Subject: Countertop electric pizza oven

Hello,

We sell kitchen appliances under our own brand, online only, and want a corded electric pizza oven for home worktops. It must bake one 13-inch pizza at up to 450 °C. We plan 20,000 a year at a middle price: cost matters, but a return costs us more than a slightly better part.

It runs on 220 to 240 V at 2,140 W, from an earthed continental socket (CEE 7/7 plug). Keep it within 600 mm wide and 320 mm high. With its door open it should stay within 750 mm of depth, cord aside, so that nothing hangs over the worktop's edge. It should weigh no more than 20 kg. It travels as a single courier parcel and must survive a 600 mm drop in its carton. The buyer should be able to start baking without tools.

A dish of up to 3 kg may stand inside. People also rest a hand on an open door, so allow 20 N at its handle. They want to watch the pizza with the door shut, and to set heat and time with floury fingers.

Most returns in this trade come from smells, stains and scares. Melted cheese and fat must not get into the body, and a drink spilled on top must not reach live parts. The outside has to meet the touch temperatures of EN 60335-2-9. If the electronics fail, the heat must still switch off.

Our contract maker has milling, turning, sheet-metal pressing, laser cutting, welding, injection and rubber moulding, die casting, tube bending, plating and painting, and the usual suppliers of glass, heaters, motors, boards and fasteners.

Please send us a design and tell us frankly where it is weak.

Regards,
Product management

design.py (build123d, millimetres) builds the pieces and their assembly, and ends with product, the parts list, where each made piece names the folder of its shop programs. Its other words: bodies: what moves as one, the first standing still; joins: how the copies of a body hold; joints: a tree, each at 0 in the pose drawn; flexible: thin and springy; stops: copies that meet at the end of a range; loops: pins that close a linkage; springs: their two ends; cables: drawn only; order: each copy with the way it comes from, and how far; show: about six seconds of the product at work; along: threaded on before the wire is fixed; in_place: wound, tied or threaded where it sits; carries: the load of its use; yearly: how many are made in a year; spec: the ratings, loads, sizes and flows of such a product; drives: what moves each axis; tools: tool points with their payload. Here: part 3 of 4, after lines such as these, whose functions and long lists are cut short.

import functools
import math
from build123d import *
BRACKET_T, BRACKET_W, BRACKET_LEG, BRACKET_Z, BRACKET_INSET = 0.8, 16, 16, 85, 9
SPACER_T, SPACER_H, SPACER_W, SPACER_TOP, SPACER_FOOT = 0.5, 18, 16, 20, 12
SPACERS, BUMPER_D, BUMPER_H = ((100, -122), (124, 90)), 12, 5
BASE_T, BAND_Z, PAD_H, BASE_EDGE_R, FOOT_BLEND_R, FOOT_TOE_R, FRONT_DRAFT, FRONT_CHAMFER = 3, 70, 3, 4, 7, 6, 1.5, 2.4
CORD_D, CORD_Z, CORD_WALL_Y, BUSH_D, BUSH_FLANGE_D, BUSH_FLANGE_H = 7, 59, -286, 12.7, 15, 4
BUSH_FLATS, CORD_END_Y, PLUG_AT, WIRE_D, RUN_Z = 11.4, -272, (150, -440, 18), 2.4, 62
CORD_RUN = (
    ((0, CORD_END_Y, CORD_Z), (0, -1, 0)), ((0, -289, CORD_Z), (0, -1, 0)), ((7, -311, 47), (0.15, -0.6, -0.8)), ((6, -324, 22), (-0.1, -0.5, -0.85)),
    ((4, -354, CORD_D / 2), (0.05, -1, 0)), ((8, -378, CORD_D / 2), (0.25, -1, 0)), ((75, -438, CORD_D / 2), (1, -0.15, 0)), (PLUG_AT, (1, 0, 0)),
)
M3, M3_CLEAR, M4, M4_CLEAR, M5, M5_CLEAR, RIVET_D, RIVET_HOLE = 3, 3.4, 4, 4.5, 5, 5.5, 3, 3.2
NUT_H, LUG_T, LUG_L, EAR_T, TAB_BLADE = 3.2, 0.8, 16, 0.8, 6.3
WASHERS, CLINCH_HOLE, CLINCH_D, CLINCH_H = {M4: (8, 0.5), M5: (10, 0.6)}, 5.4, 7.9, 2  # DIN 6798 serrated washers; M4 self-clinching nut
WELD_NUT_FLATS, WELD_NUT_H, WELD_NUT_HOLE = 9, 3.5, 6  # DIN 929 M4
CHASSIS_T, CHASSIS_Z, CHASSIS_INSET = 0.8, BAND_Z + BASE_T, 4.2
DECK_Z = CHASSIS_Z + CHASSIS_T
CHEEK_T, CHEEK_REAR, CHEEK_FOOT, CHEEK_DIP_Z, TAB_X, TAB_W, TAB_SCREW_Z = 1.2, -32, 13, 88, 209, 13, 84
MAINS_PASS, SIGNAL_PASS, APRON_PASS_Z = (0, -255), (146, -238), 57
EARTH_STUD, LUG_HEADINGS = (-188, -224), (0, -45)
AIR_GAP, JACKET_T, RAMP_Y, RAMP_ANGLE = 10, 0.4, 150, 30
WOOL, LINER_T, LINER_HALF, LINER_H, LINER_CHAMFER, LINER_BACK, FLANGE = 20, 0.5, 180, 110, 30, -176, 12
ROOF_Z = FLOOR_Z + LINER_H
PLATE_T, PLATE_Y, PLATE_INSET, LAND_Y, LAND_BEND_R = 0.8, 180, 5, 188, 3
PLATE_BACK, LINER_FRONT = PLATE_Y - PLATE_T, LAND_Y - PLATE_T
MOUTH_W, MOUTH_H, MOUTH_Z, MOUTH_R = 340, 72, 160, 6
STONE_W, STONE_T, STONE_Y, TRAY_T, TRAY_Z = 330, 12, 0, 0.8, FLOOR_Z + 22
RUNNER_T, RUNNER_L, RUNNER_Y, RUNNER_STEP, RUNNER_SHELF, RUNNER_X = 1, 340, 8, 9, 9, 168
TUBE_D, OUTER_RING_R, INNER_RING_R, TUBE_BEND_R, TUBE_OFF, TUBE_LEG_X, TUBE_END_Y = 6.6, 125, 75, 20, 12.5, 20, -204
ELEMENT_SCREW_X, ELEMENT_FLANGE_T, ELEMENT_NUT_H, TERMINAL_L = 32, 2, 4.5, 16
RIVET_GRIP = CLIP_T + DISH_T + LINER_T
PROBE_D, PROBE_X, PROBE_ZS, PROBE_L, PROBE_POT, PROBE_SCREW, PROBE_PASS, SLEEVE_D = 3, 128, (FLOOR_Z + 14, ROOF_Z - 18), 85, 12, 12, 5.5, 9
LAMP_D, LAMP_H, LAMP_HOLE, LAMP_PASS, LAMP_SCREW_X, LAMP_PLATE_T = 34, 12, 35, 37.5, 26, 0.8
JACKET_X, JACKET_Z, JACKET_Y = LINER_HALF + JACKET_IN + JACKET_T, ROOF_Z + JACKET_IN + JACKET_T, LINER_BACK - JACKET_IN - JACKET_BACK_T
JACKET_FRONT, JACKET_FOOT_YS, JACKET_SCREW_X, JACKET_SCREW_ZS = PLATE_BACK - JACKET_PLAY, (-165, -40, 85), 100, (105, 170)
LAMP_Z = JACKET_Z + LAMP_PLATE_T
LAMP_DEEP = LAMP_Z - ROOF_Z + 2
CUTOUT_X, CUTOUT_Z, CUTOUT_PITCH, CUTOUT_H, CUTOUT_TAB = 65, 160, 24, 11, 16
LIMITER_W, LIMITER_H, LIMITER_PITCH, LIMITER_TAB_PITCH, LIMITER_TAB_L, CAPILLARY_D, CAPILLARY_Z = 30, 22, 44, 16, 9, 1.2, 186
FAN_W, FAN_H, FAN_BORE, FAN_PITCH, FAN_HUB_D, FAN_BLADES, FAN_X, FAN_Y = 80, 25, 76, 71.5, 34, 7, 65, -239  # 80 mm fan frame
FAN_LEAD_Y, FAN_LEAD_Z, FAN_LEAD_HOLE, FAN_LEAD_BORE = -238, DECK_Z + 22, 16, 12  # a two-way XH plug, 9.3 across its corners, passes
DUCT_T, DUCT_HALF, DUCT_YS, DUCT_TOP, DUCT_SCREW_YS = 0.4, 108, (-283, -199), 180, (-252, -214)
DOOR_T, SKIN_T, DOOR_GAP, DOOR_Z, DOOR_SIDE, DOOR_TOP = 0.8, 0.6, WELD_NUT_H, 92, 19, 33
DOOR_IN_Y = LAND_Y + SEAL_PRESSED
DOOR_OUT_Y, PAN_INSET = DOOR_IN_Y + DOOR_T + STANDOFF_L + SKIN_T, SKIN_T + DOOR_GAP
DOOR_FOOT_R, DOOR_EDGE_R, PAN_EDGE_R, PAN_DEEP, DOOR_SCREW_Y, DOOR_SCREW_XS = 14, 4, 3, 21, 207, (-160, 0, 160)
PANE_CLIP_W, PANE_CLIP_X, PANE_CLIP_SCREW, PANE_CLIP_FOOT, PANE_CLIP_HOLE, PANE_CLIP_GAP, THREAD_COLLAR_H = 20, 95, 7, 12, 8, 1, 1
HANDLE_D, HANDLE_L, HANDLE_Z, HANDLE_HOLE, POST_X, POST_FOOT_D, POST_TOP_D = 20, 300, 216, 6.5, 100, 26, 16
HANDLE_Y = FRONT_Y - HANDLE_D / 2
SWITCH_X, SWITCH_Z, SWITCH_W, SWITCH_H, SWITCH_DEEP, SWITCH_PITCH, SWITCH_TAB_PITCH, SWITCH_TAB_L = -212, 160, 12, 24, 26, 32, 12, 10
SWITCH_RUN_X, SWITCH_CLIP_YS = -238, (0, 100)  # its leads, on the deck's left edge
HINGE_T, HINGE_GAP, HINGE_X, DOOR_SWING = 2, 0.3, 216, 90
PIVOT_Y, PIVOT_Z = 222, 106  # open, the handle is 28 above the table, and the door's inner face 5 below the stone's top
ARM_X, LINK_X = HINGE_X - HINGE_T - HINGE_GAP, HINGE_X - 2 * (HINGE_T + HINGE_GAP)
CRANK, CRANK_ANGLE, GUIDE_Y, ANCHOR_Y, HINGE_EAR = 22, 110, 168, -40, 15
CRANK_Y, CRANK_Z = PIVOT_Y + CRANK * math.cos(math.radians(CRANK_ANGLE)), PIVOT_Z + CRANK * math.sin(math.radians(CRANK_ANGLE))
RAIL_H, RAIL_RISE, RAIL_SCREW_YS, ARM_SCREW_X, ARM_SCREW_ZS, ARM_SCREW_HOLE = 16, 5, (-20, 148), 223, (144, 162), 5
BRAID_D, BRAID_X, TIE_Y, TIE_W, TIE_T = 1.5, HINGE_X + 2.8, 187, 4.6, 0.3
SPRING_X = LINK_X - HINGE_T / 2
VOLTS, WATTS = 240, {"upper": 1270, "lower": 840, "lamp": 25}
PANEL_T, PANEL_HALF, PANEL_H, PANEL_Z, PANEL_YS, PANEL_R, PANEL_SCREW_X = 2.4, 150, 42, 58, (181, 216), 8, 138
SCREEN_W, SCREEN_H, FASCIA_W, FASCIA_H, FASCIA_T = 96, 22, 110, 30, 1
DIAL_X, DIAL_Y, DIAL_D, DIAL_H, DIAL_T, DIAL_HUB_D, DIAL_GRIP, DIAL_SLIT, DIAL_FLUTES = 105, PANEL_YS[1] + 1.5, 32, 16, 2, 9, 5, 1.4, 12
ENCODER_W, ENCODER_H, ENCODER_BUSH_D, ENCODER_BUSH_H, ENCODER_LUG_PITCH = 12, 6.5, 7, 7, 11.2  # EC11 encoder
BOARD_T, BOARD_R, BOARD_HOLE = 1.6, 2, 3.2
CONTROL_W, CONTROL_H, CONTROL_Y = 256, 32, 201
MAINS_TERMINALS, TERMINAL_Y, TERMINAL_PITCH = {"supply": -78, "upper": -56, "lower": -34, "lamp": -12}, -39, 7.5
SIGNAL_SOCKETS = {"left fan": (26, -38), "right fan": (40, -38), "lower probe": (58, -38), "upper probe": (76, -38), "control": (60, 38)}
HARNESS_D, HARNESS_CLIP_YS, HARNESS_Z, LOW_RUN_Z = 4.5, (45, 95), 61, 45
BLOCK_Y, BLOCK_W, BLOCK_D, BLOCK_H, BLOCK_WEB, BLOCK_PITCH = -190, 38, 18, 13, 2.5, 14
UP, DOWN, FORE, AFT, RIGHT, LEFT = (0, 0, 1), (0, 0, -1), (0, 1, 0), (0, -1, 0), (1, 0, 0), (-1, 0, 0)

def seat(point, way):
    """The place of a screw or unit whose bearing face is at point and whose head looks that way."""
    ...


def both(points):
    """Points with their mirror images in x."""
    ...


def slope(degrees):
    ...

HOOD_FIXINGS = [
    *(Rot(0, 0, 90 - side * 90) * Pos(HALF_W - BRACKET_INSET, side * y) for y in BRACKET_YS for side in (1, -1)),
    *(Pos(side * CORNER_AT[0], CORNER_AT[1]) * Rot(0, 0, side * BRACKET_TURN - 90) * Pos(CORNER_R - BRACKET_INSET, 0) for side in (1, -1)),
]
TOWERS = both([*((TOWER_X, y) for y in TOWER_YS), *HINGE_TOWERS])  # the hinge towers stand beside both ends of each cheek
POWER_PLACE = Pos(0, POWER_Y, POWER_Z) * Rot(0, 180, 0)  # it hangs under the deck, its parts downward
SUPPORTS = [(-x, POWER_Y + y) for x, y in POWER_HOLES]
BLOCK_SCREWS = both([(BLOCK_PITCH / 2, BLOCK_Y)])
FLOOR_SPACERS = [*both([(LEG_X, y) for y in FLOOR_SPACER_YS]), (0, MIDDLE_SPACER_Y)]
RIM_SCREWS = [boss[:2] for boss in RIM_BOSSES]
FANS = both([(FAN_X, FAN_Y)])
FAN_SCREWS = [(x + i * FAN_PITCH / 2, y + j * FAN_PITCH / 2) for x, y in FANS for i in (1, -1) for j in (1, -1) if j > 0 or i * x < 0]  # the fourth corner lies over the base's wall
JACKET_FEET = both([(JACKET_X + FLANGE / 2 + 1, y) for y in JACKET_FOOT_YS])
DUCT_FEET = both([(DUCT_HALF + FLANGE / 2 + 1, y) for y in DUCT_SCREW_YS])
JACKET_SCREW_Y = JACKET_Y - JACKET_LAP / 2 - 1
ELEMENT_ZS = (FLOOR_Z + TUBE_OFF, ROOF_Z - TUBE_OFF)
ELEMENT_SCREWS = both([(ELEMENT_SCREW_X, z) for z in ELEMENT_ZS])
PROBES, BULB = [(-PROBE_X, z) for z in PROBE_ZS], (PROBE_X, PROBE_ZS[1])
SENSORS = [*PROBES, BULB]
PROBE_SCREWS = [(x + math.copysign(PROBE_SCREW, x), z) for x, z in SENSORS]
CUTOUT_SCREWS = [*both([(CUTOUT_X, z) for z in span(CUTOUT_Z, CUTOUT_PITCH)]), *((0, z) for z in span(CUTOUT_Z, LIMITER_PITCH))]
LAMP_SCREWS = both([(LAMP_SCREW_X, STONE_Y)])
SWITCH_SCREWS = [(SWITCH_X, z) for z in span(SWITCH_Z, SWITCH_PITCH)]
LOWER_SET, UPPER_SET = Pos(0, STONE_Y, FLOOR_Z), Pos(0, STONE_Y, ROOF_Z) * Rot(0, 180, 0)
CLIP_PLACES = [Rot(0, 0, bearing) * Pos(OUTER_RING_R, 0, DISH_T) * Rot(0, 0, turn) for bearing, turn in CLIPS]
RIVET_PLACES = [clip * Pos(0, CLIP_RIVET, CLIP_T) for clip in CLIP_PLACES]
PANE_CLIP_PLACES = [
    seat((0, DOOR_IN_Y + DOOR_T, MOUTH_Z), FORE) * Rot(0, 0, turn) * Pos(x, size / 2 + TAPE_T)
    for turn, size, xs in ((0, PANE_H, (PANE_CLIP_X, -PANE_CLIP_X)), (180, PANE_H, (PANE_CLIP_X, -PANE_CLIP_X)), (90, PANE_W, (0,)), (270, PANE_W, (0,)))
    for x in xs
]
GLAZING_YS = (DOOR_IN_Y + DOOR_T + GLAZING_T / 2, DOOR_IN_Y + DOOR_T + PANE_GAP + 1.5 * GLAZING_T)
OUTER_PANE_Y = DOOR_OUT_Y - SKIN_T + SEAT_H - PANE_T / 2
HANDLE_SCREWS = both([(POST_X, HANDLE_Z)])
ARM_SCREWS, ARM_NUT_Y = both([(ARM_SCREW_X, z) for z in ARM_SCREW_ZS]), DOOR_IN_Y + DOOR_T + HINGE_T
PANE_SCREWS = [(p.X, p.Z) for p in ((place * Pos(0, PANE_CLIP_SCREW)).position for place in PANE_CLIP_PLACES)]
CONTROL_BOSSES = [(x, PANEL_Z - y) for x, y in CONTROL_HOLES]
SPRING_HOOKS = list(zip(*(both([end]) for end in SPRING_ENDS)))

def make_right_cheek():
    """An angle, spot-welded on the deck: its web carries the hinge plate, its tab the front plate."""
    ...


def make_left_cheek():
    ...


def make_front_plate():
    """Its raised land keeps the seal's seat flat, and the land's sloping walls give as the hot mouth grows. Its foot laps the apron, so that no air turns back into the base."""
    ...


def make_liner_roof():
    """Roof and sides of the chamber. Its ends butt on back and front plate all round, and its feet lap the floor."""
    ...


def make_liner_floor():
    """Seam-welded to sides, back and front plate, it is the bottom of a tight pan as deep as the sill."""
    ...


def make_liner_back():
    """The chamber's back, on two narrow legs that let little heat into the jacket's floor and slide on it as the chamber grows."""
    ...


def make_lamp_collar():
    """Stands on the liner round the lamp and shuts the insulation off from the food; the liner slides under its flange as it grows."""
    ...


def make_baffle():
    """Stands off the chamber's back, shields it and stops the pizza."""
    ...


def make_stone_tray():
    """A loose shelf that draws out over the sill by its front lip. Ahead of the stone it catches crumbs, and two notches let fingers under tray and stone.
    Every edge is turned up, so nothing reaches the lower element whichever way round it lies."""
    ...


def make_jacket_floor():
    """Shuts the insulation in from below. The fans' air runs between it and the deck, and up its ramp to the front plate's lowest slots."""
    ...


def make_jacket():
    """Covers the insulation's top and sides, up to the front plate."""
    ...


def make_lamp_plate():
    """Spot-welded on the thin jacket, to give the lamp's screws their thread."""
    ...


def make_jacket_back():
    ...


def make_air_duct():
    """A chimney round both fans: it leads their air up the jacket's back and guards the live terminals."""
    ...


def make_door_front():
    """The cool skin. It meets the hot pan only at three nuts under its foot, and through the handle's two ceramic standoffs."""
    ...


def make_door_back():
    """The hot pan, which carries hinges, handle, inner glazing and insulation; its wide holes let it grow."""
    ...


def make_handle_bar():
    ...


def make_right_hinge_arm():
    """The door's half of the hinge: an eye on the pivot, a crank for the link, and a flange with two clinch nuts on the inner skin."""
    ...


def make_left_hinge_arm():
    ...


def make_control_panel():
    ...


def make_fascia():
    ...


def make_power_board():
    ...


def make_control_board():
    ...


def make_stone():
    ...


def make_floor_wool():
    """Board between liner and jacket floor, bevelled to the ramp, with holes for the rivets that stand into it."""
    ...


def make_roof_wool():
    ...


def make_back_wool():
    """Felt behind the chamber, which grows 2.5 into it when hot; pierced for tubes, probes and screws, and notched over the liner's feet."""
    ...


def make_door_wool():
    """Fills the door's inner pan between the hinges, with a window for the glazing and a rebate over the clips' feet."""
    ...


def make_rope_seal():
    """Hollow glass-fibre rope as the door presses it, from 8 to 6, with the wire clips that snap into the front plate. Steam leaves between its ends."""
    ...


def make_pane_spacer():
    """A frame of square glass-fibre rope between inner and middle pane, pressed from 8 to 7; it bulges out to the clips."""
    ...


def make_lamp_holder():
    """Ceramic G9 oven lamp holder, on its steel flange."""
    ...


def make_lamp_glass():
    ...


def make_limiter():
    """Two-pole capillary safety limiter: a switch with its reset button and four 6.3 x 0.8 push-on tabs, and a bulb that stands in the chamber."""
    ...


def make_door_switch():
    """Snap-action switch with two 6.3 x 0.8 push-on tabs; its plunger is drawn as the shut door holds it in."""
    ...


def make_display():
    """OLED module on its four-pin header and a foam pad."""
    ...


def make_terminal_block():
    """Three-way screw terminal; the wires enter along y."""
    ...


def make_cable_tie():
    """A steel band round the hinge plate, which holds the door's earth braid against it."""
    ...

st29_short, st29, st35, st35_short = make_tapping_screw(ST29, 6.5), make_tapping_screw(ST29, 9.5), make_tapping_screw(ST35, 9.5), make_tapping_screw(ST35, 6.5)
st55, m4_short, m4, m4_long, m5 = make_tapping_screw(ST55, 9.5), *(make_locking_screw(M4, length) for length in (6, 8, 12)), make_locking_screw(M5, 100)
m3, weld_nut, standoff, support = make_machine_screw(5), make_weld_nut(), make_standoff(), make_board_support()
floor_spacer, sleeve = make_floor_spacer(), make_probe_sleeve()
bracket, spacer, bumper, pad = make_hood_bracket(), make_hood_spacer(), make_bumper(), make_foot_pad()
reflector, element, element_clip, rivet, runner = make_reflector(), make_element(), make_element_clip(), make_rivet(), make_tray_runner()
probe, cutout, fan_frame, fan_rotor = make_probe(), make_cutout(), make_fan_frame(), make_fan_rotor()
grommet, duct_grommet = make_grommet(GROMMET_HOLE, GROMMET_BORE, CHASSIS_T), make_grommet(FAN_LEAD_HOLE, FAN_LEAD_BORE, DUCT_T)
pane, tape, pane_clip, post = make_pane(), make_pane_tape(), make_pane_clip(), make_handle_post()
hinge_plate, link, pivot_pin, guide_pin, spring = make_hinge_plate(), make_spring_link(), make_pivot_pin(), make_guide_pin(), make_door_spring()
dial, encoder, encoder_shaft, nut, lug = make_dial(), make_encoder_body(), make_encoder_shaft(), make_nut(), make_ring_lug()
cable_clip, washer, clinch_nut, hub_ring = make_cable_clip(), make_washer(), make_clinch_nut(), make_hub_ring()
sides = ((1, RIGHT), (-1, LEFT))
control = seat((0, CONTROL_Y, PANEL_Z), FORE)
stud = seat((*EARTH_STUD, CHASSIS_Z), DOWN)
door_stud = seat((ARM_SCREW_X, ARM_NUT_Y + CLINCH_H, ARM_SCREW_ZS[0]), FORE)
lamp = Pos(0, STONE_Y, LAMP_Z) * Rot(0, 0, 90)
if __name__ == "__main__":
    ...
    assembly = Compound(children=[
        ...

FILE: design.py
        Location() * make_right_cheek(),  # Right cheek-1
        Location() * make_left_cheek(),  # Left cheek-1
        *[seat((x, y, CHASSIS_Z - BASE_T), DOWN) * st35 for x, y in TOWERS],  # Chassis screw
        seat((0, BLOCK_Y, CHASSIS_Z), DOWN) * make_terminal_block(),  # Terminal block-1
        *[seat((x, y, CHASSIS_Z - BLOCK_WEB), DOWN) * st29 for x, y in BLOCK_SCREWS],  # Block screw
        POWER_PLACE * make_power_board(),  # Power board-1
        *[seat((x, y, CHASSIS_Z), DOWN) * support for x, y in SUPPORTS],  # Board support
        *[seat((-SIGNAL_SOCKETS["control"][0], y, CHASSIS_Z), DOWN) * cable_clip for y in HARNESS_CLIP_YS],  # Cable clip
        Pos(SWITCH_RUN_X, SWITCH_CLIP_YS[0], DECK_Z) * cable_clip,  # Cable clip-3
        Pos(SWITCH_RUN_X, SWITCH_CLIP_YS[1], DECK_Z) * cable_clip,  # Cable clip-4
        *[Pos(x, y, CHASSIS_Z) * grommet for x, y in (MAINS_PASS, *both([SIGNAL_PASS]))],  # Grommet
        seat((0, PLATE_BACK, APRON_PASS_Z), AFT) * grommet,  # Grommet-4
        Pos(*EARTH_STUD, DECK_Z) * m4_long,  # Earth screw-1
        *[stud * Pos(0, 0, z) * nut for z in (0, NUT_H + 2 * LUG_T + WASHERS[M4][1])],  # Earth nut
        stud * Pos(0, 0, NUT_H + 2 * LUG_T) * washer,  # Earth washer-1
        *[stud * Pos(0, 0, NUT_H + k * LUG_T) * Rot(0, 0, -heading) * lug for k, heading in enumerate(LUG_HEADINGS)],  # Ring lug
        *[Pos(x, y, DECK_Z) * fan_frame for x, y in FANS],  # Fan frame
        *[Pos(x, y, DECK_Z + 1.5) * fan_rotor for x, y in FANS],  # Fan rotor
        *[seat((x, y, CHASSIS_Z), DOWN) * st55 for x, y in FAN_SCREWS],  # Fan screw
        Location() * make_air_duct(),  # Air duct-1
        *[Pos(x, y, DECK_Z + DUCT_T) * st35_short for x, y in DUCT_FEET],  # Duct screw
        *[seat((side * (DUCT_HALF - DUCT_T), FAN_LEAD_Y, FAN_LEAD_Z), way) * duct_grommet for side, way in sides],  # Duct grommet

        Location() * make_liner_roof(),  # Liner roof-1
        Location() * make_liner_floor(),  # Liner floor-1
        Location() * make_liner_back(),  # Liner back-1
        Location() * make_baffle(),  # Baffle-1
        Location() * make_front_plate(),  # Front plate-1
        Location() * make_stone_tray(),  # Stone tray-1
        *[Pos(0, RUNNER_Y) * Rot(0, 0, turn) * runner for turn in (0, 180)],  # Tray runner
        Pos(0, STONE_Y, TRAY_Z) * make_stone(),  # Stone-1
        *[heater * reflector for heater in (LOWER_SET, UPPER_SET)],  # Reflector
        LOWER_SET * Pos(0, 0, TUBE_OFF) * element,  # Lower element-1
        UPPER_SET * Pos(0, 0, TUBE_OFF) * element,  # Upper element-1
        *[heater * place * element_clip for heater in (LOWER_SET, UPPER_SET) for place in CLIP_PLACES],  # Element clip
        *[heater * place * rivet for heater in (LOWER_SET, UPPER_SET) for place in RIVET_PLACES],  # Rivet
        *[seat((x, LINER_BACK - LINER_T, z), AFT) * m4_short for x, z in ELEMENT_SCREWS],  # Element screw
        *[seat((x, PLATE_Y, z), FORE) * st35_short for x, z in both([(TAB_X, TAB_SCREW_Z)])],  # Plate screw
        *[seat((x, PLATE_BACK, z), AFT) * st35_short for x, z in RIM_SCREWS],  # Rim screw
        Location() * make_rope_seal(),  # Rope seal-1
        seat((SWITCH_X, PLATE_Y, SWITCH_Z), FORE) * make_door_switch(),  # Door switch-1
        *[seat((x, PLATE_Y + EAR_T, z), FORE) * st29_short for x, z in SWITCH_SCREWS],  # Switch screw

        Location() * make_jacket_floor(),  # Jacket floor-1
        *[seat((x, y, DECK_Z + AIR_GAP), DOWN) * Rot(0, 0, 90) * floor_spacer for x, y in FLOOR_SPACERS],  # Floor spacer
        *[seat((x, y, CHASSIS_Z), DOWN) * st35_short for x, y in FLOOR_SPACERS],  # Spacer screw
        Location() * make_floor_wool(),  # Floor board-1
        Location() * make_roof_wool(),  # Roof blanket-1
        Location() * make_back_wool(),  # Back blanket-1
        Location() * make_jacket(),  # Jacket-1
        Location() * make_jacket_back(),  # Jacket back-1
        *[Pos(x, y, DECK_Z + JACKET_T) * st35_short for x, y in JACKET_FEET],  # Jacket foot screw
        *[Pos(x, JACKET_SCREW_Y, JACKET_Z) * st35_short for x in (JACKET_SCREW_X, -JACKET_SCREW_X)],  # Jacket top screw
        *[seat((side * JACKET_X, JACKET_SCREW_Y, z), way) * st35_short for side, way in sides for z in JACKET_SCREW_ZS],  # Jacket side screw
        *[Pos(x, y, JACKET_Z) * spacer for x, y in both(SPACERS)],  # Hood spacer
        *[seat((x, y, JACKET_Z + SPACER_H), DOWN) * bumper for x, y in both(SPACERS)],  # Bumper
        Pos(0, STONE_Y, JACKET_Z) * make_lamp_plate(),  # Lamp plate-1
        Pos(0, STONE_Y, ROOF_Z + LINER_T) * make_lamp_collar(),  # Lamp collar-1
        lamp * make_lamp_holder(),  # Lamp holder-1
        lamp * make_lamp_glass(),  # Lamp glass-1
        *[Pos(x, y, LAMP_Z + EAR_T) * st29_short for x, y in LAMP_SCREWS],  # Lamp screw
        *[seat((x, LINER_BACK - LINER_T, z), AFT) * sleeve for x, z in SENSORS],  # Probe sleeve
        *[seat((x, JACKET_Y, z), AFT) * Rot(0, 0, 180) * probe for x, z in PROBES],  # Probe
        seat((0, JACKET_Y, CUTOUT_Z), AFT) * make_limiter(),  # Safety limiter-1
        *[seat((x, JACKET_Y - EAR_T, z), AFT) * st29_short for x, z in PROBE_SCREWS],  # Probe screw
        seat((CUTOUT_X, JACKET_Y, CUTOUT_Z), AFT) * cutout,  # Thermal fuse-1
        seat((-CUTOUT_X, JACKET_Y, CUTOUT_Z), AFT) * cutout,  # Limit thermostat-1
        *[seat((x, JACKET_Y - EAR_T, z), AFT) * st29_short for x, z in CUTOUT_SCREWS],  # Cut-out screw

        Location() * make_control_panel(),  # Control panel-1
        seat((0, PANEL_YS[1] - FASCIA_T, PANEL_Z), FORE) * make_fascia(),  # Fascia-1
        control * Pos(0, 0, -BOARD_T) * make_control_board(),  # Control board-1
        control * make_display(),  # Display-1
        *[control * Pos(x, 0) * encoder for x in (DIAL_X, -DIAL_X)],  # Encoder
        *[control * Pos(x, 0) * encoder_shaft for x in (DIAL_X, -DIAL_X)],  # Encoder shaft
        *[seat((x, DIAL_Y, PANEL_Z), FORE) * dial for x in (DIAL_X, -DIAL_X)],  # Dial
        *[seat((x, DIAL_Y, PANEL_Z), FORE) * hub_ring for x in (DIAL_X, -DIAL_X)],  # Hub ring

        *[seat((x, CONTROL_Y - BOARD_T, z), AFT) * st29 for x, z in CONTROL_BOSSES],  # Control board screw
        *[seat((x, PLATE_BACK - CHASSIS_T, PANEL_Z), AFT) * st35 for x in (PANEL_SCREW_X, -PANEL_SCREW_X)],  # Panel screw

        Location() * make_door_front(),  # Door front-1
        Location() * make_door_back(),  # Door back-1
        seat((0, GLAZING_YS[0], MOUTH_Z), FORE) * pane,  # Inner pane-1
        seat((0, GLAZING_YS[1], MOUTH_Z), FORE) * pane,  # Middle pane-1
        seat((0, OUTER_PANE_Y, MOUTH_Z), FORE) * pane,  # Outer pane-1
        *[seat((0, y, MOUTH_Z), FORE) * tape for y in GLAZING_YS],  # Pane tape
        seat((0, sum(GLAZING_YS) / 2, MOUTH_Z), FORE) * make_pane_spacer(),  # Pane spacer-1
        *[place * pane_clip for place in PANE_CLIP_PLACES],  # Pane clip
        *[seat((x, DOOR_IN_Y, z), AFT) * m3 for x, z in PANE_SCREWS],  # Pane screw
        Location() * make_door_wool(),  # Door board-1
        *[seat((x, DOOR_SCREW_Y, DOOR_Z + PAN_INSET), DOWN) * weld_nut for x in DOOR_SCREW_XS],  # Door nut
        *[seat((x, DOOR_SCREW_Y, DOOR_Z), DOWN) * m4_short for x in DOOR_SCREW_XS],  # Door foot screw
        Pos(0, HANDLE_Y, HANDLE_Z) * make_handle_bar(),  # Handle bar-1
        *[seat((x, DOOR_OUT_Y, z), FORE) * post for x, z in HANDLE_SCREWS],  # Handle post
        *[seat((x, DOOR_IN_Y + DOOR_T, z), FORE) * standoff for x, z in HANDLE_SCREWS],  # Handle standoff
        *[seat((x, DOOR_IN_Y, z), AFT) * m5 for x, z in HANDLE_SCREWS],  # Handle screw

        *[Pos(x, 0) * hinge_plate for x in (HINGE_X, HINGE_T - HINGE_X)],  # Hinge plate
        Location() * make_right_hinge_arm(),  # Right hinge arm-1
        Location() * make_left_hinge_arm(),  # Left hinge arm-1
        *[Pos(side * SPRING_X, CRANK_Y, CRANK_Z) * link for side in (1, -1)],  # Spring link
        *[seat((side * (HINGE_X - HINGE_T), PIVOT_Y, PIVOT_Z), way) * pivot_pin for side, way in sides],  # Pivot pin
        *[seat((side * (ARM_X - HINGE_T), CRANK_Y, CRANK_Z), way) * pivot_pin for side, way in sides],  # Crank pin
        *[seat((side * (HINGE_X - HINGE_T), GUIDE_Y, CRANK_Z), way) * guide_pin for side, way in sides],  # Guide pin
        *[Location(Plane(anchor, z_dir=Vector(eye) - Vector(anchor))) * spring for anchor, eye in SPRING_HOOKS],  # Door spring
        *[seat((x, ARM_NUT_Y, z), FORE) * clinch_nut for x, z in ARM_SCREWS],  # Arm nut
        *[seat((x, DOOR_IN_Y, z), AFT) * m4_short for x, z in ARM_SCREWS[1:]],  # Arm screw
        *[seat((-side * (HINGE_X - HINGE_T), y, PIVOT_Z), way) * clinch_nut for side, way in reversed(sides) for y in RAIL_SCREW_YS],  # Rail nut
        *[seat((side * (HINGE_X + CHEEK_T + LUG_T * ((side, y) == (1, RAIL_SCREW_YS[1]))), y, PIVOT_Z), way) * m4 for side, way in sides for y in RAIL_SCREW_YS],  # Rail screw
        seat((ARM_SCREW_X, DOOR_IN_Y, ARM_SCREW_ZS[0]), AFT) * m4_long,  # Earth screw-2
        door_stud * Rot(0, 0, 90) * lug,  # Ring lug-3
        door_stud * Pos(0, 0, LUG_T) * washer,  # Earth washer-2
        door_stud * Pos(0, 0, LUG_T + WASHERS[M4][1]) * nut,  # Earth nut-3
        seat((HINGE_X + CHEEK_T, RAIL_SCREW_YS[1], PIVOT_Z), RIGHT) * lug,  # Ring lug-4
        Pos(HINGE_X, TIE_Y, PIVOT_Z) * make_cable_tie(),  # Cable tie-1
    ])


# ======================================================================== product
def each(name, last, first=1):
    return [f"{name}-{k}" for k in range(first, last + 1)]


def put(copies, way=None, travel=40):
    """A step of the order: these copies come from that way."""
    step = {"put": [copies] if isinstance(copies, str) else copies}
    return {**step, "from": list(way), "travel": travel} if way else step


def lead(d, finish, *corners):
    """A cable along straight runs between corners, with bends of a little over three diameters."""
    points, r = [Vector(c) for c in corners], 3.3 * d
    ways = [(b - a).normalized() for a, b in zip(points, points[1:])]
    through = [(points[0], ways[0])]
    for corner, a, b in zip(points[1:], ways, ways[1:]):
        back = r * slope(a.get_angle(b) / 2)
        through += [(corner - a * back, a), (corner + b * back, b)]
    through.append((points[-1], ways[-1]))
    return {"d": d, "finish": finish, "through": [["frame", [round(v, 2) for v in p], [round(v, 3) for v in way]] for p, way in through]}


def riser(k, top):
    """Lead k of eight, from height top down through the mains grommet and on under the deck, past the terminal block's right side; the rear ones lie below the front ones."""
    dx, dy = 5 * math.cos(math.radians(45 * k)), 5 * math.sin(math.radians(45 * k))
    x, y, z = MAINS_PASS[0] + dx, MAINS_PASS[1] + dy, RUN_Z - 4 + dy / 2
    return [(x, y, top), (x, y, z), (x + BLOCK_W, BLOCK_Y - BLOCK_D, z), (x + BLOCK_W, BLOCK_Y + BLOCK_D / 2, z)]


def terminal(name, pole):
    """The last run into a screw terminal of the power board; pole -1 is live, 1 neutral."""
    x, y, z = (POWER_PLACE * Pos(MAINS_TERMINALS[name] + pole * TERMINAL_PITCH / 2, TERMINAL_Y, BOARD_T + 4)).position
    return [(x, y - 22, z), (x, y, z)]


def socket(name, dx=0):
    """The last run up into a keyed socket of the power board."""
    x, y, z = (POWER_PLACE * Pos(*SIGNAL_SOCKETS[name], BOARD_T + 3)).position
    return [(x + dx, y, LOW_RUN_Z), (x + dx, y, z)]


def element_tab(side, z):
    """The first run from a heater's push-on tab."""
    return [(side * TUBE_LEG_X, TUBE_END_Y - TERMINAL_L - back, z) for back in (0, 10)]


def cutout_tab(side, way):
    """The first run from a push-on tab of the thermal fuse (side 1) or the limit thermostat (-1), toward +x (way 1) or -x."""
    return [(side * CUTOUT_X + way * (CUTOUT_TAB + out), JACKET_Y - CUTOUT_H + 0.4, CUTOUT_Z) for out in (0, 14)]


def limiter_tab(side, z):
    """The first run from a push-on tab of the safety limiter: side -1 is from a relay, 1 to the heater at height z."""
    x, z = side * LIMITER_TAB_PITCH / 2, CUTOUT_Z + math.copysign(LIMITER_TAB_PITCH / 2, z - CUTOUT_Z)
    return [(x, JACKET_Y - LIMITER_H - LIMITER_TAB_L - back, z) for back in (0, 10)]


def switch_lead(k, top):
    """From height top behind the jacket down to the deck, along its left edge, and up to the door switch: k is 0 for the upper tab, 1 for the lower."""
    x, y, z = SWITCH_RUN_X - 1.3, 129, DECK_Z + CHASSIS_Z - HARNESS_Z - 0.5
    tab_y, tab_z = PLATE_Y - SWITCH_DEEP - SWITCH_TAB_L, SWITCH_Z + (0.5 - k) * SWITCH_TAB_PITCH
    run = [(-178, -222, top), (-178, -222, z), (-210, -222, z), (x, -165, z), (x, y, z), (x, y, tab_z)]
    return [*((a + 2.6 * k, b + 4 * k, c) for a, b, c in run), (SWITCH_X, y + 4 * k, tab_z), (SWITCH_X, tab_y, tab_z)]


def signal_drop(side, dx, dy, top):
    """From height top down through a side grommet."""
    x, y = side * SIGNAL_PASS[0] + dx, SIGNAL_PASS[1] + dy
    return [(x, y, top), (x, y, RUN_Z - 4)]


def fan_lead(name, side, pole, *corners):
    """The red (pole -1) or black wire of a fan."""
    d = 0.8 * pole
    start = (side * (FAN_X + FAN_W / 2), FAN_LEAD_Y + d, FAN_LEAD_Z)
    run = [(x, y + d, LOW_RUN_Z) for x, y in corners]
    return lead(1.4, "black plastic" if pole > 0 else "red plastic", start, *signal_drop(side, -4 * side, d, FAN_LEAD_Z), *run, *socket(name, dx=1.25 * pole))


def heater_steps(liner, reflector, element, first, way):
    """Reflector and clips are riveted to their wall from that way; the element is laid in front of the clips and pushed back into them."""
    return [
        put(liner), put(reflector, way, 150), put(each("Element clip", first + 3, first), way, 150), put(each("Rivet", first + 3, first), way, 150),
        {"put": [element], "path": [[0, 21, 0], [150 * v for v in way]]},
    ]


def hinge_steps(k, arm, way):
    return [
        put(f"Hinge plate-{k}"), put(each("Rail nut", 2 * k, 2 * k - 1), way, 20), put(arm, way, 30), put([f"Arm nut-{k}", f"Arm nut-{k + 2}"], FORE, 30),
        put(f"Pivot pin-{k}", way, 20), put(f"Spring link-{k}", way, 20), put([f"Crank pin-{k}", f"Guide pin-{k}"], way, 20),
    ]


def made(folder, material, finish, **more):
    return {"folder": folder, "material": material, "finish": finish, **more}


def locking_screw(d, length):
    thread = {"male": True, "d": d, "pitch": {M4: 0.7, M5: 0.8}[d], "from": [0, 0, 0], "to": [0, 0, WASHERS[d][1] - length]}
    return {"bought": f"pan head screw M{d}x{length} with captive serrated washer, DIN 6900-4", "material": STAINLESS, "finish": "stainless steel", "threads": [thread]}


STAINLESS, GALVANISED = "stainless steel 304", "galvanised steel DX51D"
SHEATH = "heat-resisting stainless steel, alloy 840"  # the nickel-chromium grade of grill elements, which run at red heat
BROWN, BLUE, GREEN, BRAID = "brown rubber", "blue rubber", "#7aa82a rubber", "white glass-fibre fabric"
BLOCK_Z, BLOCK_IN, BLOCK_OUT = CHASSIS_Z - 5, BLOCK_Y - BLOCK_D / 2, BLOCK_Y + BLOCK_D / 2
LUG_ENDS = [Vector(*EARTH_STUD, CHASSIS_Z - NUT_H - k * LUG_T - 2) + Vector(LUG_L, 0).rotate(Axis.Z, heading) for k, heading in enumerate(LUG_HEADINGS)]
HOOD_TAB = (HOOD_FIXINGS[1] * Pos(1, 0, BRACKET_Z + BRACKET_LEG + 10.5)).position
HOOD_LOOP_X, HOOD_LOOP_Y, HOOD_LOOP_ZS = -236, 40, (HOOD_TAB.Z - 10, HOOD_TAB.Z + 34)
ELEMENT_THREADS = [{"male": False, "d": M4, "pitch": 0.7, "from": [x, LINER_BACK - STONE_Y, 0], "to": [x, LINER_BACK - STONE_Y + ELEMENT_NUT_H, 0]} for x in (ELEMENT_SCREW_X, -ELEMENT_SCREW_X)]
LENS_THREAD = {"d": LAMP_D - 4, "pitch": 2, "from": [0, 0, -LAMP_DEEP], "to": [0, 0, 6 - LAMP_DEEP]}
FAN, ENCODER, LAMP = "axial fan 80 x 25 with brushless DC motor, 12 V 1.2 W, ball bearings", "rotary encoder EC11, 24 detents, with push switch", "oven lamp G9 240 V 25 W for 500 C, ceramic holder with glass lens"
BLANKET, BOARD = {"material": "ceramic fibre felt", "finish": "white felt"}, {"material": "ceramic fibre", "finish": "#efece4 paint"}

product = {
    "name": "Electric pizza oven, 13 inch",
    "yearly": 20000,
    "pieces": {
        "Base": made("base", "PA6-GF30 V0", "#33323a plastic"),
        "Hood": made("hood", "steel DC01", "#f4620a paint"),
        "Rim": made("rim", "aluminium A380", "#3a3b3f paint"),
        "Foot pad": made("foot_pad", "rubber EPDM", "black rubber"),
        "Hood bracket": made("hood_bracket", GALVANISED, "#f4620a paint"),
        "Hood spacer": made("hood_spacer", GALVANISED, "zinc steel"),
        "Chassis": made("chassis", GALVANISED, "zinc steel"),
        "Right cheek": made("right_cheek", GALVANISED, "zinc steel"),
        "Left cheek": made("left_cheek", GALVANISED, "zinc steel"),
        "Air duct": made("air_duct", GALVANISED, "zinc steel"),
        "Jacket": made("jacket", GALVANISED, "zinc steel"),
        "Jacket back": made("jacket_back", GALVANISED, "zinc steel"),
        "Jacket floor": made("jacket_floor", GALVANISED, "zinc steel"),
        "Floor spacer": made("floor_spacer", GALVANISED, "zinc steel"),
        "Lamp collar": made("lamp_collar", STAINLESS, "stainless steel"),
        "Lamp plate": made("lamp_plate", GALVANISED, "zinc steel"),
        "Liner roof": made("liner_roof", STAINLESS, "stainless steel"),
        "Liner floor": made("liner_floor", STAINLESS, "stainless steel"),
        "Liner back": made("liner_back", STAINLESS, "stainless steel"),
        "Baffle": made("baffle", STAINLESS, "stainless steel"),
        "Front plate": made("front_plate", STAINLESS, "stainless steel"),
        "Stone tray": made("stone_tray", STAINLESS, "stainless steel"),
        "Tray runner": made("tray_runner", STAINLESS, "stainless steel"),
        "Reflector": made("reflector", STAINLESS, "stainless steel"),
        "Element clip": made("element_clip", STAINLESS, "stainless steel"),
        "Door front": made("door_front", STAINLESS, "stainless steel"),
        "Door back": made("door_back", STAINLESS, "stainless steel"),
        "Pane clip": made("pane_clip", STAINLESS, "stainless steel", threads=[{"male": False, "d": M3, "pitch": 0.5, "from": [0, PANE_CLIP_SCREW, 0], "to": [0, PANE_CLIP_SCREW, DOOR_T + THREAD_COLLAR_H]}]),
        "Handle bar": made("handle_bar", "aluminium 6063-T6", "aluminium"),
        "Handle post": made("handle_post", "bakelite", "black plastic"),
        "Hinge plate": made("hinge_plate", "steel DC01", "zinc steel"),
        "Right hinge arm": made("right_hinge_arm", "steel DC01", "zinc steel"),
        "Left hinge arm": made("left_hinge_arm", "steel DC01", "zinc steel"),
        "Spring link": made("spring_link", "steel DC01", "zinc steel"),
        "Pivot pin": made("pivot_pin", "cold-heading steel C10C", "zinc steel", set=True),
        "Crank pin": made("pivot_pin", "cold-heading steel C10C", "zinc steel", set=True),
        "Guide pin": made("guide_pin", "cold-heading steel C10C", "zinc steel", set=True),
        "Door spring": made("door_spring", STAINLESS, "stainless steel"),
        "Control panel": made("control_panel", "PBT-GF30 V0", "black plastic"),
        "Fascia": made("fascia", "PC", "clear"),
        "Dial": made("dial", "PA6", "#b4b6ba plastic"),
        "Power board": made("power_board", "FR4", "green plastic"),
        "Control board": made("control_board", "FR4", "green plastic"),
        "Stone": {"bought": "cordierite baking stone 330 x 330 x 12", "material": "ceramic", "finish": "#e2cfa4 plastic", "grams": 2450},
        "Upper element": {"bought": f"tubular heating element {VOLTS} V {WATTS['upper']} W, 6.6 sheath of alloy 840, with flange", "material": SHEATH, "finish": "blackened steel", "grams": 250, "threads": ELEMENT_THREADS},
        "Lower element": {"bought": f"tubular heating element {VOLTS} V {WATTS['lower']} W, 6.6 sheath of alloy 840, with flange", "material": SHEATH, "finish": "blackened steel", "grams": 250, "threads": ELEMENT_THREADS},
        "Floor board": {"bought": "biosoluble ceramic fibre insulation board, 160 kg/m3, 20 thick, cut to size, foil-faced below and on its edges", **BOARD, "grams": 438},
        "Door board": {"bought": "biosoluble ceramic fibre insulation board, 160 kg/m3, 20 thick, cut to outline and wrapped in aluminium foil", **BOARD, "finish": "aluminium", "grams": 105},
        "Roof blanket": {"bought": "biosoluble ceramic fibre insulation felt, 20 thick, 96 kg/m3, foil-faced, cut to length", **BLANKET, "grams": 395},
        "Back blanket": {"bought": "biosoluble ceramic fibre insulation felt, 20 thick, 96 kg/m3, foil-faced, cut to outline", **BLANKET, "grams": 110},
        "Probe sleeve": {"bought": "braided glass-fibre sleeve 3 x 9, cut to 20", "material": "glass-fibre fabric", "finish": "white fabric", "grams": 1},
        "Rope seal": {"bought": "hollow knitted glass-fibre oven door rope seal, 8 across, with clips", "material": "glass-fibre fabric", "finish": "grey fabric", "grams": 35},
        "Pane tape": {"bought": "glass-fibre glazing tape 20 x 1.5", "material": "glass-fibre fabric", "finish": "black fabric", "grams": 10},
        "Inner pane": {"bought": "glass-ceramic pane 300 x 52 x 4", "material": "glass", "finish": "clear", "grams": 160},
        "Middle pane": {"bought": "toughened borosilicate glass pane 300 x 52 x 4, heat-reflecting", "material": "glass", "finish": "clear", "grams": 139},
        "Outer pane": {"bought": "toughened glass pane 300 x 52 x 4, heat-reflecting", "material": "glass", "finish": "clear", "grams": 156},
        "Pane spacer": {"bought": "square braided glass-fibre rope 8 x 8, cut to length", "material": "glass-fibre fabric", "finish": "black fabric", "grams": 25},
        "Handle standoff": {"bought": "steatite shouldered insulating bush 16 x 40, bore 5.5", "material": "ceramic", "finish": "white plastic", "grams": 12},
        "Lamp holder": {"bought": LAMP, "material": "ceramic", "finish": "white plastic", "grams": 45, "threads": [{"male": False, **LENS_THREAD}]},
        "Lamp glass": {"bought": LAMP, "material": "glass", "finish": "clear", "grams": 20, "threads": [{"male": True, **LENS_THREAD}]},
        "Probe": {"bought": "type K thermocouple probe 3 x 85, ungrounded, with flange", "material": STAINLESS, "finish": "stainless steel", "grams": 7},
        "Thermal fuse": {"bought": "one-shot thermal fuse 184 C 250 V 16 A, flanged disc", "material": "ceramic", "finish": "white plastic", "grams": 7},
        "Limit thermostat": {"bought": "limit thermostat KSD301 120 C 250 V 16 A", "material": "ceramic", "finish": "white plastic", "grams": 7},
        "Safety limiter": {"bought": "capillary safety limit thermostat 500 C, two-pole, manual reset, 250 V 16 A, bulb 3 x 85", "material": STAINLESS, "finish": "stainless steel", "grams": 55},
        "Door switch": {"bought": "plunger door switch, normally open, 250 V 16 A, for 150 C, plunger force 3 N, with flange", "material": "PBT-GF30 V0", "finish": "black plastic", "grams": 15},
        "Fan frame": {"bought": FAN, "material": "PBT-GF30 V0", "finish": "black plastic", "grams": 55},
        "Fan rotor": {"bought": FAN, "material": "PBT-GF30 V0", "finish": "black plastic", "grams": 25},
        "Encoder": {"bought": ENCODER, "material": "zinc", "finish": "zinc steel", "grams": 3},
        "Encoder shaft": {"bought": ENCODER, "material": "aluminium", "finish": "aluminium", "grams": 2},
        "Display": {"bought": "OLED display module 2.08 inch, I2C, 3.3 V", "material": "FR4", "finish": "black plastic", "grams": 10},
        "Terminal block": {"bought": "ceramic screw terminal block, 3 way, 250 V 16 A", "material": "ceramic", "finish": "white plastic", "grams": 20},
        "Cord bush": {"bought": "strain relief bush with cord clamp, for a 7 cord in a 12.7 hole with flats 11.4 apart", "material": "PA6", "finish": "black plastic", "grams": 2},
        "Plug": {"bought": "earthed mains plug CEE 7/7, 250 V 16 A, moulded on its cord", "material": "PVC", "finish": "black plastic", "grams": 45},
        "Grommet": {"bought": "silicone grommet for a 20 hole", "material": "silicone", "finish": "black rubber", "grams": 2},
        "Duct grommet": {"bought": "silicone grommet for a 16 hole", "material": "silicone", "finish": "black rubber", "grams": 1},
        "Board support": {"bought": "snap-in nylon board support, 8 high", "material": "PA6 V0", "finish": "white plastic", "grams": 0.4},
        "Cable clip": {"bought": "self-adhesive nylon cable clip for a 5 cable", "material": "PA6", "finish": "white plastic", "grams": 0.6},
        "Cable tie": {"bought": "stainless steel cable tie, 4.6 wide", "material": STAINLESS, "finish": "stainless steel", "grams": 0.5, "flexible": True},
        "Ring lug": {"bought": "crimp ring terminal M4", "material": "copper", "finish": "zinc steel", "grams": 1},
        "Bumper": {"bought": "FOOT 12x5", "material": "silicone"},
        "Rivet": {"bought": f"RIVET 3x{RIVET_GRIP:.1f}", "material": STAINLESS},
        "Hub ring": {"bought": "spring steel ring clip for a 9 knob hub", "material": "spring steel", "finish": "blackened steel", "grams": 0.4, "flexible": True},
        "Earth screw": locking_screw(M4, 12),
        "Earth washer": {"bought": "serrated washer DIN 6798 A M4", "material": STAINLESS, "finish": "stainless steel"},
        "Earth nut": {"bought": "ISO4032 M4"},
        "Handle screw": locking_screw(M5, 100),
        "Pane screw": {"bought": "ISO7045 M3x5", "material": STAINLESS},
        "Door nut": {"bought": "hexagon weld nut DIN 929 M4", "material": STAINLESS, "finish": "stainless steel", "threads": [{"male": False, "d": M4, "pitch": 0.7, "from": [0, 0, -0.55], "to": [0, 0, WELD_NUT_H]}]},
        "Rail screw": locking_screw(M4, 8),
        "Fan screw": {"bought": "TAPPING 5.5x9.5"},
        **{f"{use} screw": locking_screw(M4, 6) for use in ("Element", "Arm", "Door foot")},
        **{f"{use} nut": {"bought": "CLINCH M4"} for use in ("Arm", "Rail")},
        **{f"{use} screw": {"bought": "TAPPING 3.5x9.5"} for use in ("Hood", "Chassis", "Panel")},
        **{f"{use} screw": {"bought": "TAPPING 3.5x6.5"} for use in ("Duct", "Rim", "Plate", "Spacer", "Jacket foot", "Jacket top", "Jacket side")},
        **{f"{use} screw": {"bought": "TAPPING 2.9x9.5"} for use in ("Block", "Control board")},
        **{f"{use} screw": {"bought": "TAPPING 2.9x6.5", "material": STAINLESS} for use in ("Lamp", "Probe", "Cut-out", "Switch")},
    },
    "bodies": {
        "frame": ["Base-1"],
        "door": [
            "Door front-1", "Door back-1", "Door board-1", "Inner pane-1", "Middle pane-1", "Outer pane-1", "Pane spacer-1", "Handle bar-1", "Right hinge arm-1", "Left hinge arm-1", *each("Pane tape", 2),
            *each("Pane clip", 6), *each("Pane screw", 6), *each("Door foot screw", 3), *each("Door nut", 3), *each("Handle post", 2), *each("Handle standoff", 2),
            *each("Handle screw", 2), *each("Crank pin", 2), *each("Arm screw", 3), *each("Arm nut", 4), "Earth screw-2", "Ring lug-3", "Earth washer-2", "Earth nut-3",
        ],
        "right link": ["Spring link-1"],
        "left link": ["Spring link-2"],
        "heat dial": ["Dial-1", "Hub ring-1", "Encoder shaft-1"],
        "time dial": ["Dial-2", "Hub ring-2", "Encoder shaft-2"],
        "right fan": ["Fan rotor-1"],
        "left fan": ["Fan rotor-2"],
    },
    "joins": [
        # The chamber's four sheets are joined by unbroken laser seams, tight against fat and fumes; every other weld is a resistance spot or projection weld.
        # The outer pane is bedded in its seat with silicone for 250 C; every other glued part is self-adhesive.
        *([piece, "Hood-1", "weld"] for piece in each("Hood bracket", 6)),
        *([piece, "Liner roof-1", "weld"] for piece in ("Liner floor-1", "Liner back-1", "Front plate-1", *each("Tray runner", 2))),
        *([piece, "Liner floor-1", "weld"] for piece in ("Liner back-1", "Front plate-1")),
        *([piece, "Chassis-1", "weld"] for piece in ("Right cheek-1", "Left cheek-1")),
        *([piece, "Jacket-1", "weld"] for piece in (*each("Hood spacer", 4), "Lamp plate-1")),
        *([spacer, "Jacket floor-1", "weld"] for spacer in each("Floor spacer", 5)),
        *([nut, "Door back-1", "weld"] for nut in each("Door nut", 3)),
        ["Baffle-1", "Liner back-1", "weld"],
        ["Outer pane-1", "Door front-1", "glue"],
        *([f"Bumper-{k}", f"Hood spacer-{k}", "glue"] for k in range(1, 5)),
        *([pad, "Base-1", "snap"] for pad in (*each("Foot pad", 4), "Cord bush-1")),
        *([grommet, "Chassis-1", "snap"] for grommet in each("Grommet", 4)),
        *([grommet, "Air duct-1", "snap"] for grommet in each("Duct grommet", 2)),
        *([support, piece, "snap"] for support in each("Board support", 6) for piece in ("Chassis-1", "Power board-1")),
        *([clip, "Chassis-1", "glue"] for clip in each("Cable clip", 4)),
        ["Rope seal-1", "Front plate-1", "snap"],
        *(["Stone tray-1", runner, "rests"] for runner in each("Tray runner", 2)),
        ["Stone-1", "Stone tray-1", "rests"],
        ["Fascia-1", "Control panel-1", "glue"],
        *([part, "Control board-1", "solder"] for part in ("Display-1", *each("Encoder", 2))),
        *([f"Dial-{k}", f"Encoder shaft-{k}", "press"] for k in (1, 2)),
        *([f"Hub ring-{k}", f"Dial-{k}", "clamp"] for k in (1, 2)),
        *([nut, f"Hinge plate-{k}", "press"] for k in (1, 2) for nut in each("Rail nut", 2 * k, 2 * k - 1)),
        *([f"Arm nut-{k + more}", f"{name} hinge arm-1", "press"] for k, name in ((1, "Right"), (2, "Left")) for more in (0, 2)),
        *([pin, f"Hinge plate-{k}", "stake"] for k in (1, 2) for pin in (f"Pivot pin-{k}", f"Guide pin-{k}")),
        ["Cable tie-1", "Hinge plate-1", "tie"],
        ["Crank pin-1", "Right hinge arm-1", "stake"],
        ["Crank pin-2", "Left hinge arm-1", "stake"],
    ],
    "joints": [
        {"name": "door", "type": "hinge", "on": "frame", "moves": "door", "at": [0, PIVOT_Y, PIVOT_Z], "axis": LEFT, "range": [0, DOOR_SWING]},
        # A link turns only as far as door and guide pin lead it, about 80 degrees, not all round
        *({"name": f"{name} link", "type": "hinge", "on": "door", "moves": f"{name} link", "at": [side * SPRING_X, CRANK_Y, CRANK_Z], "axis": RIGHT} for name, side in (("right", 1), ("left", -1))),
        # A dial also goes in by 0.5 to work its encoder's switch
        *({"name": f"{name} dial", "type": "hinge", "on": "frame", "moves": f"{name} dial", "at": [side * DIAL_X, CONTROL_Y + ENCODER_H, PANEL_Z], "axis": FORE} for name, side in (("heat", 1), ("time", -1))),
        *({"name": f"{name} fan", "type": "hinge", "on": "frame", "moves": f"{name} fan", "at": [side * FAN_X, FAN_Y, DECK_Z + FAN_H / 2], "axis": DOWN} for name, side in (("right", 1), ("left", -1))),
    ],
    "loops": [{"between": [f"{name} link", "frame"], "type": "slot", "at": [side * SPRING_X, GUIDE_Y, CRANK_Z], "axis": RIGHT, "along": FORE} for name, side in (("right", 1), ("left", -1))],
    "stops": [
        {"joint": "door", "at": 0, "between": ["Door back-1", "Rope seal-1"]},
        *({"joint": "door", "at": DOOR_SWING, "between": [f"Spring link-{k}", f"Guide pin-{k}"]} for k in (1, 2)),
    ],
    # Each spring, 0.257 N/mm with 3.5 N of initial tension, is stretched from 87.6 to 156.3 shut and 186 open, all inside its hooks, and pulls 21 to 29 N.
    #   Shut, the pair presses the 1.9 kg door home with 0.84 N m, of which the door switch's plunger takes 0.16. From 55 degrees on the weight wins; fully down its 1.18 N m stand against their 0.68,
    #   and 3.9 N at the handle lift it, or 3.3 N if the springs are a tenth too strong.
    "springs": [
        {"copy": f"Door spring-{k}", "from": ["frame", list(anchor)], "to": [f"{name} link", list(eye)]}
        for k, name, (anchor, eye) in zip((1, 2), ("right", "left"), SPRING_HOOKS)
    ],
    "drives": [{"joint": f"{name} fan", "by": [f"Fan frame-{k}", f"Fan rotor-{k}"], "rated": 0.002, "peak": 0.005, "speed": 15000} for k, name in ((1, "right"), (2, "left"))],
    "tools": [{"on": "Stone-1", "at": [0, STONE_Y, TRAY_Z + STONE_T], "payload_kg": 3}],
    "carries": [{"on": ["Stone-1"], "newtons": 30}],
    # Mains, 240 V 8.9 A: plug, cord 3 x 1.0 mm2, terminal block; live through the thermal fuse to J1 and fuse F1 (T12.5 A).
    #   Bleeder R11 (1 Mohm) drains the filter capacitor C1 when the plug is pulled.
    #   Upper element 5.3 A: relay K1, J2. Lower element 3.5 A: relay K2, J3. Lamp 0.1 A: relay K3, J4. Heater leads are 1 mm2, in silicone or glass braid.
    #   Each heater's live passes a pole of the safety limiter, whose bulb is in the chamber: at 500 C it opens and stays open, whatever relays and processor do, and the fans run on.
    #   Both heaters return through the limit thermostat and the door switch to J2's neutral; the open door breaks their current, whatever the relays do. The thermostat and the thermal fuse watch the jacket, and open if the fans stop.
    #   Earth goes to its own stud on the chassis and on to the hood, by a loop that lets the hood stand 250 above its place; a copper braid earths the door, in a loop round its right pivot that stays slack with the door down.
    # 12 V, 0.85 A from the isolated module PS1: three relay coils 0.1 A; both fans 0.2 A, switched by Q4, at J5 and J6 (JST XH, 2.5 mm).
    # 3.3 V, 0.06 A from regulator U1: the probes' converters U2 and U3 at J7 and J8 (JST PH, 2 mm); the control board, by ten cores from J9.
    #   Display, buzzer and both encoders are soldered to the control board; a long press on the heat dial stops the oven.
    "cables": [
        {"d": CORD_D, "finish": "black rubber", "through": [["frame", list(point), list(way)] for point, way in CORD_RUN]},
        *(
            lead(WIRE_D, colour, (k, CORD_END_Y, CORD_Z), (k, CORD_END_Y + 4, CORD_Z), (4 * k - 6, MAINS_PASS[1], LOW_RUN_Z + 3), (k * BLOCK_PITCH - 6, BLOCK_IN - 36, LOW_RUN_Z + 3), (k * BLOCK_PITCH, BLOCK_IN - 8, BLOCK_Z), (k * BLOCK_PITCH, BLOCK_IN, BLOCK_Z))
            for k, colour in ((1, BROWN), (0, BLUE), (-1, GREEN))
        ),
        lead(WIRE_D, BROWN, *cutout_tab(1, -1), (CUTOUT_X - CUTOUT_TAB - 14, MAINS_PASS[1], CUTOUT_Z), *riser(0, CUTOUT_Z)[:3], (BLOCK_W, BLOCK_OUT + 12, BLOCK_Z), (BLOCK_PITCH, BLOCK_OUT + 12, BLOCK_Z), (BLOCK_PITCH, BLOCK_OUT, BLOCK_Z)),
        lead(WIRE_D, BROWN, *cutout_tab(1, 1), (CUTOUT_X + CUTOUT_TAB + 14, JACKET_Y - 45, CUTOUT_Z + 16), *riser(7, CUTOUT_Z + 16), *terminal("supply", -1)),
        lead(WIRE_D, BLUE, (0, BLOCK_OUT, BLOCK_Z), (0, BLOCK_OUT + 18, BLOCK_Z), *terminal("supply", 1)),
        *(lead(WIRE_D, BRAID, *limiter_tab(-1, z)[:1], *riser(k, limiter_tab(-1, z)[0][2]), *terminal(name, -1)) for z, k, name in zip(ELEMENT_ZS, (3, 5), ("lower", "upper"))),
        *(lead(WIRE_D, BRAID, *limiter_tab(1, z), *reversed(element_tab(1, z))) for z in ELEMENT_ZS),
        *(lead(WIRE_D, BRAID, *element_tab(-1, z), (-TUBE_LEG_X - 6, TUBE_END_Y - TERMINAL_L - 10, CUTOUT_Z + math.copysign(14, z - CUTOUT_Z)), *reversed(cutout_tab(-1, 1))) for z in ELEMENT_ZS),
        lead(WIRE_D, BRAID, *cutout_tab(-1, -1), (-CUTOUT_X - CUTOUT_TAB - 14, -222, 186), *switch_lead(0, 186)),
        lead(WIRE_D, BRAID, *reversed(switch_lead(1, 190)), *riser(4, 190), *terminal("upper", 1)),
        *(lead(2, BRAID, (3 * pole, STONE_Y - 10, LAMP_Z + 7), *riser(k, LAMP_Z + 7), *terminal("lamp", pole)) for pole, k in ((-1, 6), (1, 2))),
        lead(WIRE_D, GREEN, (-BLOCK_PITCH, BLOCK_OUT, BLOCK_Z), (-BLOCK_PITCH, BLOCK_OUT + 12, BLOCK_Z), (-90, BLOCK_OUT + 12, BLOCK_Z), (-125, EARTH_STUD[1], RUN_Z + 2), LUG_ENDS[0] + Vector(14, 0), LUG_ENDS[0]),
        lead(
            WIRE_D, GREEN, LUG_ENDS[1], LUG_ENDS[1] + Vector(10, 0).rotate(Axis.Z, LUG_HEADINGS[1]), *reversed(signal_drop(-1, -3, -3, HOOD_LOOP_ZS[0])), (-208, -221, HOOD_LOOP_ZS[0]), (HOOD_LOOP_X, -160, HOOD_LOOP_ZS[0]),
            *((HOOD_LOOP_X, HOOD_LOOP_Y, z) for z in HOOD_LOOP_ZS), (HOOD_LOOP_X, HOOD_TAB.Y, HOOD_LOOP_ZS[1]), HOOD_TAB + Vector(14, 0, 14), HOOD_TAB,
        ),
        {"d": BRAID_D, "finish": "copper", "through": [
            ["door", [ARM_SCREW_X, ARM_NUT_Y + CLINCH_H + 2, ARM_SCREW_ZS[0] - LUG_L], list(DOWN)], ["door", [BRAID_X, PIVOT_Y, PIVOT_Z + 9], [0, 0.6, -0.8]],
            ["frame", [BRAID_X, PIVOT_Y - 8, PIVOT_Z - 5], list(AFT)],
            *(["frame", [x, y, PIVOT_Z], list(AFT)] for x, y in ((HINGE_X + BRAID_D / 2, TIE_Y), (BRAID_X, TIE_Y - 10), (BRAID_X, RAIL_SCREW_YS[1] + LUG_L))),
        ]},
        *(fan_lead("right fan", 1, pole, (100, -190), (-10, -160)) for pole in (-1, 1)),
        *(fan_lead("left fan", -1, pole, (-100, -190)) for pole in (-1, 1)),
        *(lead(2.2, BRAID, (x, JACKET_Y - PROBE_POT, z), (x, JACKET_Y - PROBE_POT - 14, z), *signal_drop(-1, dx, dy, z), (run, -190, LOW_RUN_Z), *socket(name)) for (x, z), dx, dy, run, name in zip(PROBES, (0, -4), (4, 2), (-108, -116), ("lower probe", "upper probe"))),
        lead(HARNESS_D, "grey plastic", *reversed(socket("control")), *((-SIGNAL_SOCKETS["control"][0], y, z) for y, z in ((-34, LOW_RUN_Z), (-6, HARNESS_Z), (112, HARNESS_Z))), (0, 150, APRON_PASS_Z), (0, CONTROL_Y - BOARD_T - 2, APRON_PASS_Z)),
    ],
    "order": [
        {"group": "floor", "steps": heater_steps("Liner floor-1", "Reflector-1", "Lower element-1", 1, UP)},
        {"group": "back", "steps": [put("Liner back-1"), put("Baffle-1", FORE)]},
        {"group": "chamber", "steps": [
            *heater_steps("Liner roof-1", "Reflector-2", "Upper element-1", 5, DOWN),
            put(each("Tray runner", 2), DOWN, 60), put("@floor", DOWN, 60), put("@back", AFT, 80), put(each("Element screw", 4), AFT, 20), put("Front plate-1", FORE),
        ]},
        {"group": "jacket floor", "steps": [put("Jacket floor-1"), put(each("Floor spacer", 5), DOWN)]},
        {"group": "jacket", "steps": [put("Jacket-1"), put([*each("Hood spacer", 4), "Lamp plate-1"], UP), put(each("Bumper", 4), UP)]},
        {"group": "back blanket", "steps": [put("Back blanket-1"), put(each("Probe sleeve", 3), AFT)]},
        {"group": "lamp", "steps": [put(["Lamp holder-1", "Lamp glass-1"])]},
        {"group": "controls", "steps": [
            put("Control board-1"), put("Display-1", FORE), put(["Encoder-1", "Encoder shaft-1"], FORE), put(["Encoder-2", "Encoder shaft-2"], FORE),
        ]},
        *({"group": f"dial {k}", "steps": [put(f"Dial-{k}"), put(f"Hub ring-{k}", AFT, 20)]} for k in (1, 2)),
        {"group": "panel", "steps": [
            put("Control panel-1"), put("Fascia-1", FORE), put("@controls", AFT, 60), put(each("Control board screw", 6), AFT), put("@dial 1", FORE), put("@dial 2", FORE),
        ]},
        {"group": "deck", "steps": [put("Chassis-1"), put(["Right cheek-1", "Left cheek-1"], UP)]},
        {"group": "oven", "steps": [
            # The chamber lies on its roof until the deck is on.
            put("@chamber"), put("Floor board-1", DOWN, 60), {"put": ["@jacket floor"], "path": [[0, -5, -5], [0, 0, -60]]},
            put("@deck", DOWN, 60), put(each("Spacer screw", 5), DOWN), put(each("Plate screw", 2), FORE),
            put("Lamp collar-1", UP), put("Roof blanket-1", UP, 200), put("Rim-1", FORE, 60), put(each("Rim screw", 8), AFT, 30), put("Rope seal-1", FORE),
            {"put": ["@jacket"], "path": [[0, -30, 0], [0, 0, 220]]}, put(each("Jacket foot screw", 6), UP, 160),
            put("@back blanket", AFT, 120), put("Jacket back-1", AFT, 120), put(each("Jacket top screw", 2), UP),
            put(each("Jacket side screw", 2), RIGHT), put(each("Jacket side screw", 4, 3), LEFT),
            put("@lamp", UP, 60), put(each("Lamp screw", 2), UP), put([*each("Probe", 2), "Safety limiter-1"], AFT, 100), put(each("Probe screw", 3), AFT),
            put(["Thermal fuse-1", "Limit thermostat-1"], AFT), put(each("Cut-out screw", 6), AFT),
            put("Door switch-1", FORE, 60), put(each("Switch screw", 2), FORE), put(each("Cable clip", 4, 3), UP),
            put(each("Grommet", 3), DOWN), put("Grommet-4", FORE),
            put("Earth screw-1", UP, 30), put("Earth nut-1", DOWN), put("Ring lug-1", DOWN), put("Ring lug-2", DOWN), put("Earth washer-1", DOWN), put("Earth nut-2", DOWN),
            put(["Fan frame-1", "Fan rotor-1"], AFT, 90), put(["Fan frame-2", "Fan rotor-2"], AFT, 90), put(each("Fan screw", 6), DOWN),
            put("Air duct-1", AFT, 100), put(each("Duct screw", 4), UP, 30), put("Duct grommet-1", RIGHT, 15), put("Duct grommet-2", LEFT, 15),
            put("@panel", FORE), put(each("Panel screw", 2), AFT),
            # Every terminal and socket now lies open under the deck, and all leads are connected before the base goes on.
            put("Terminal block-1", DOWN), put(each("Block screw", 2), DOWN), put(each("Board support", 6), DOWN), put("Power board-1", DOWN), put(each("Cable clip", 2), DOWN),
        ]},
        {"group": "right hinge", "steps": hinge_steps(1, "Right hinge arm-1", LEFT)},
        {"group": "left hinge", "steps": hinge_steps(2, "Left hinge arm-1", RIGHT)},
        {"group": "inner glazing", "steps": [put("Inner pane-1"), {"put": ["Pane tape-1"], "in_place": "wound"}]},
        {"group": "middle glazing", "steps": [put("Middle pane-1"), {"put": ["Pane tape-2"], "in_place": "wound"}]},

        {"group": "door front", "steps": [put("Door front-1"), put("Outer pane-1", AFT, 60)]},
        {"group": "door", "steps": [
            put("Door back-1"), put(each("Door nut", 3), DOWN), put("@inner glazing", FORE), put("Pane spacer-1", FORE), put("@middle glazing", FORE),
            put(each("Pane clip", 6), FORE), put(each("Pane screw", 6), AFT),
            put("@right hinge", FORE, 320), put("@left hinge", FORE, 320), put([*each("Arm screw", 3), "Earth screw-2"], AFT),
            put("Ring lug-3", FORE), put("Earth washer-2", FORE), put("Earth nut-3", FORE), {"put": ["Cable tie-1"], "in_place": "tied"},
            put("Door board-1", FORE), put(each("Handle standoff", 2), FORE),
            {"put": ["@door front"], "path": [[0, 0, -0.5], [0, 60, 0]]}, put(each("Door foot screw", 3), DOWN),
            put(each("Handle post", 2), FORE), put("Handle bar-1", FORE), put(each("Handle screw", 2), AFT, 110),
        ]},
        {"group": "hood", "steps": [put("Hood-1"), put(each("Hood bracket", 6), DOWN, 60)]},
        put("Base-1"), put(each("Foot pad", 4), DOWN),
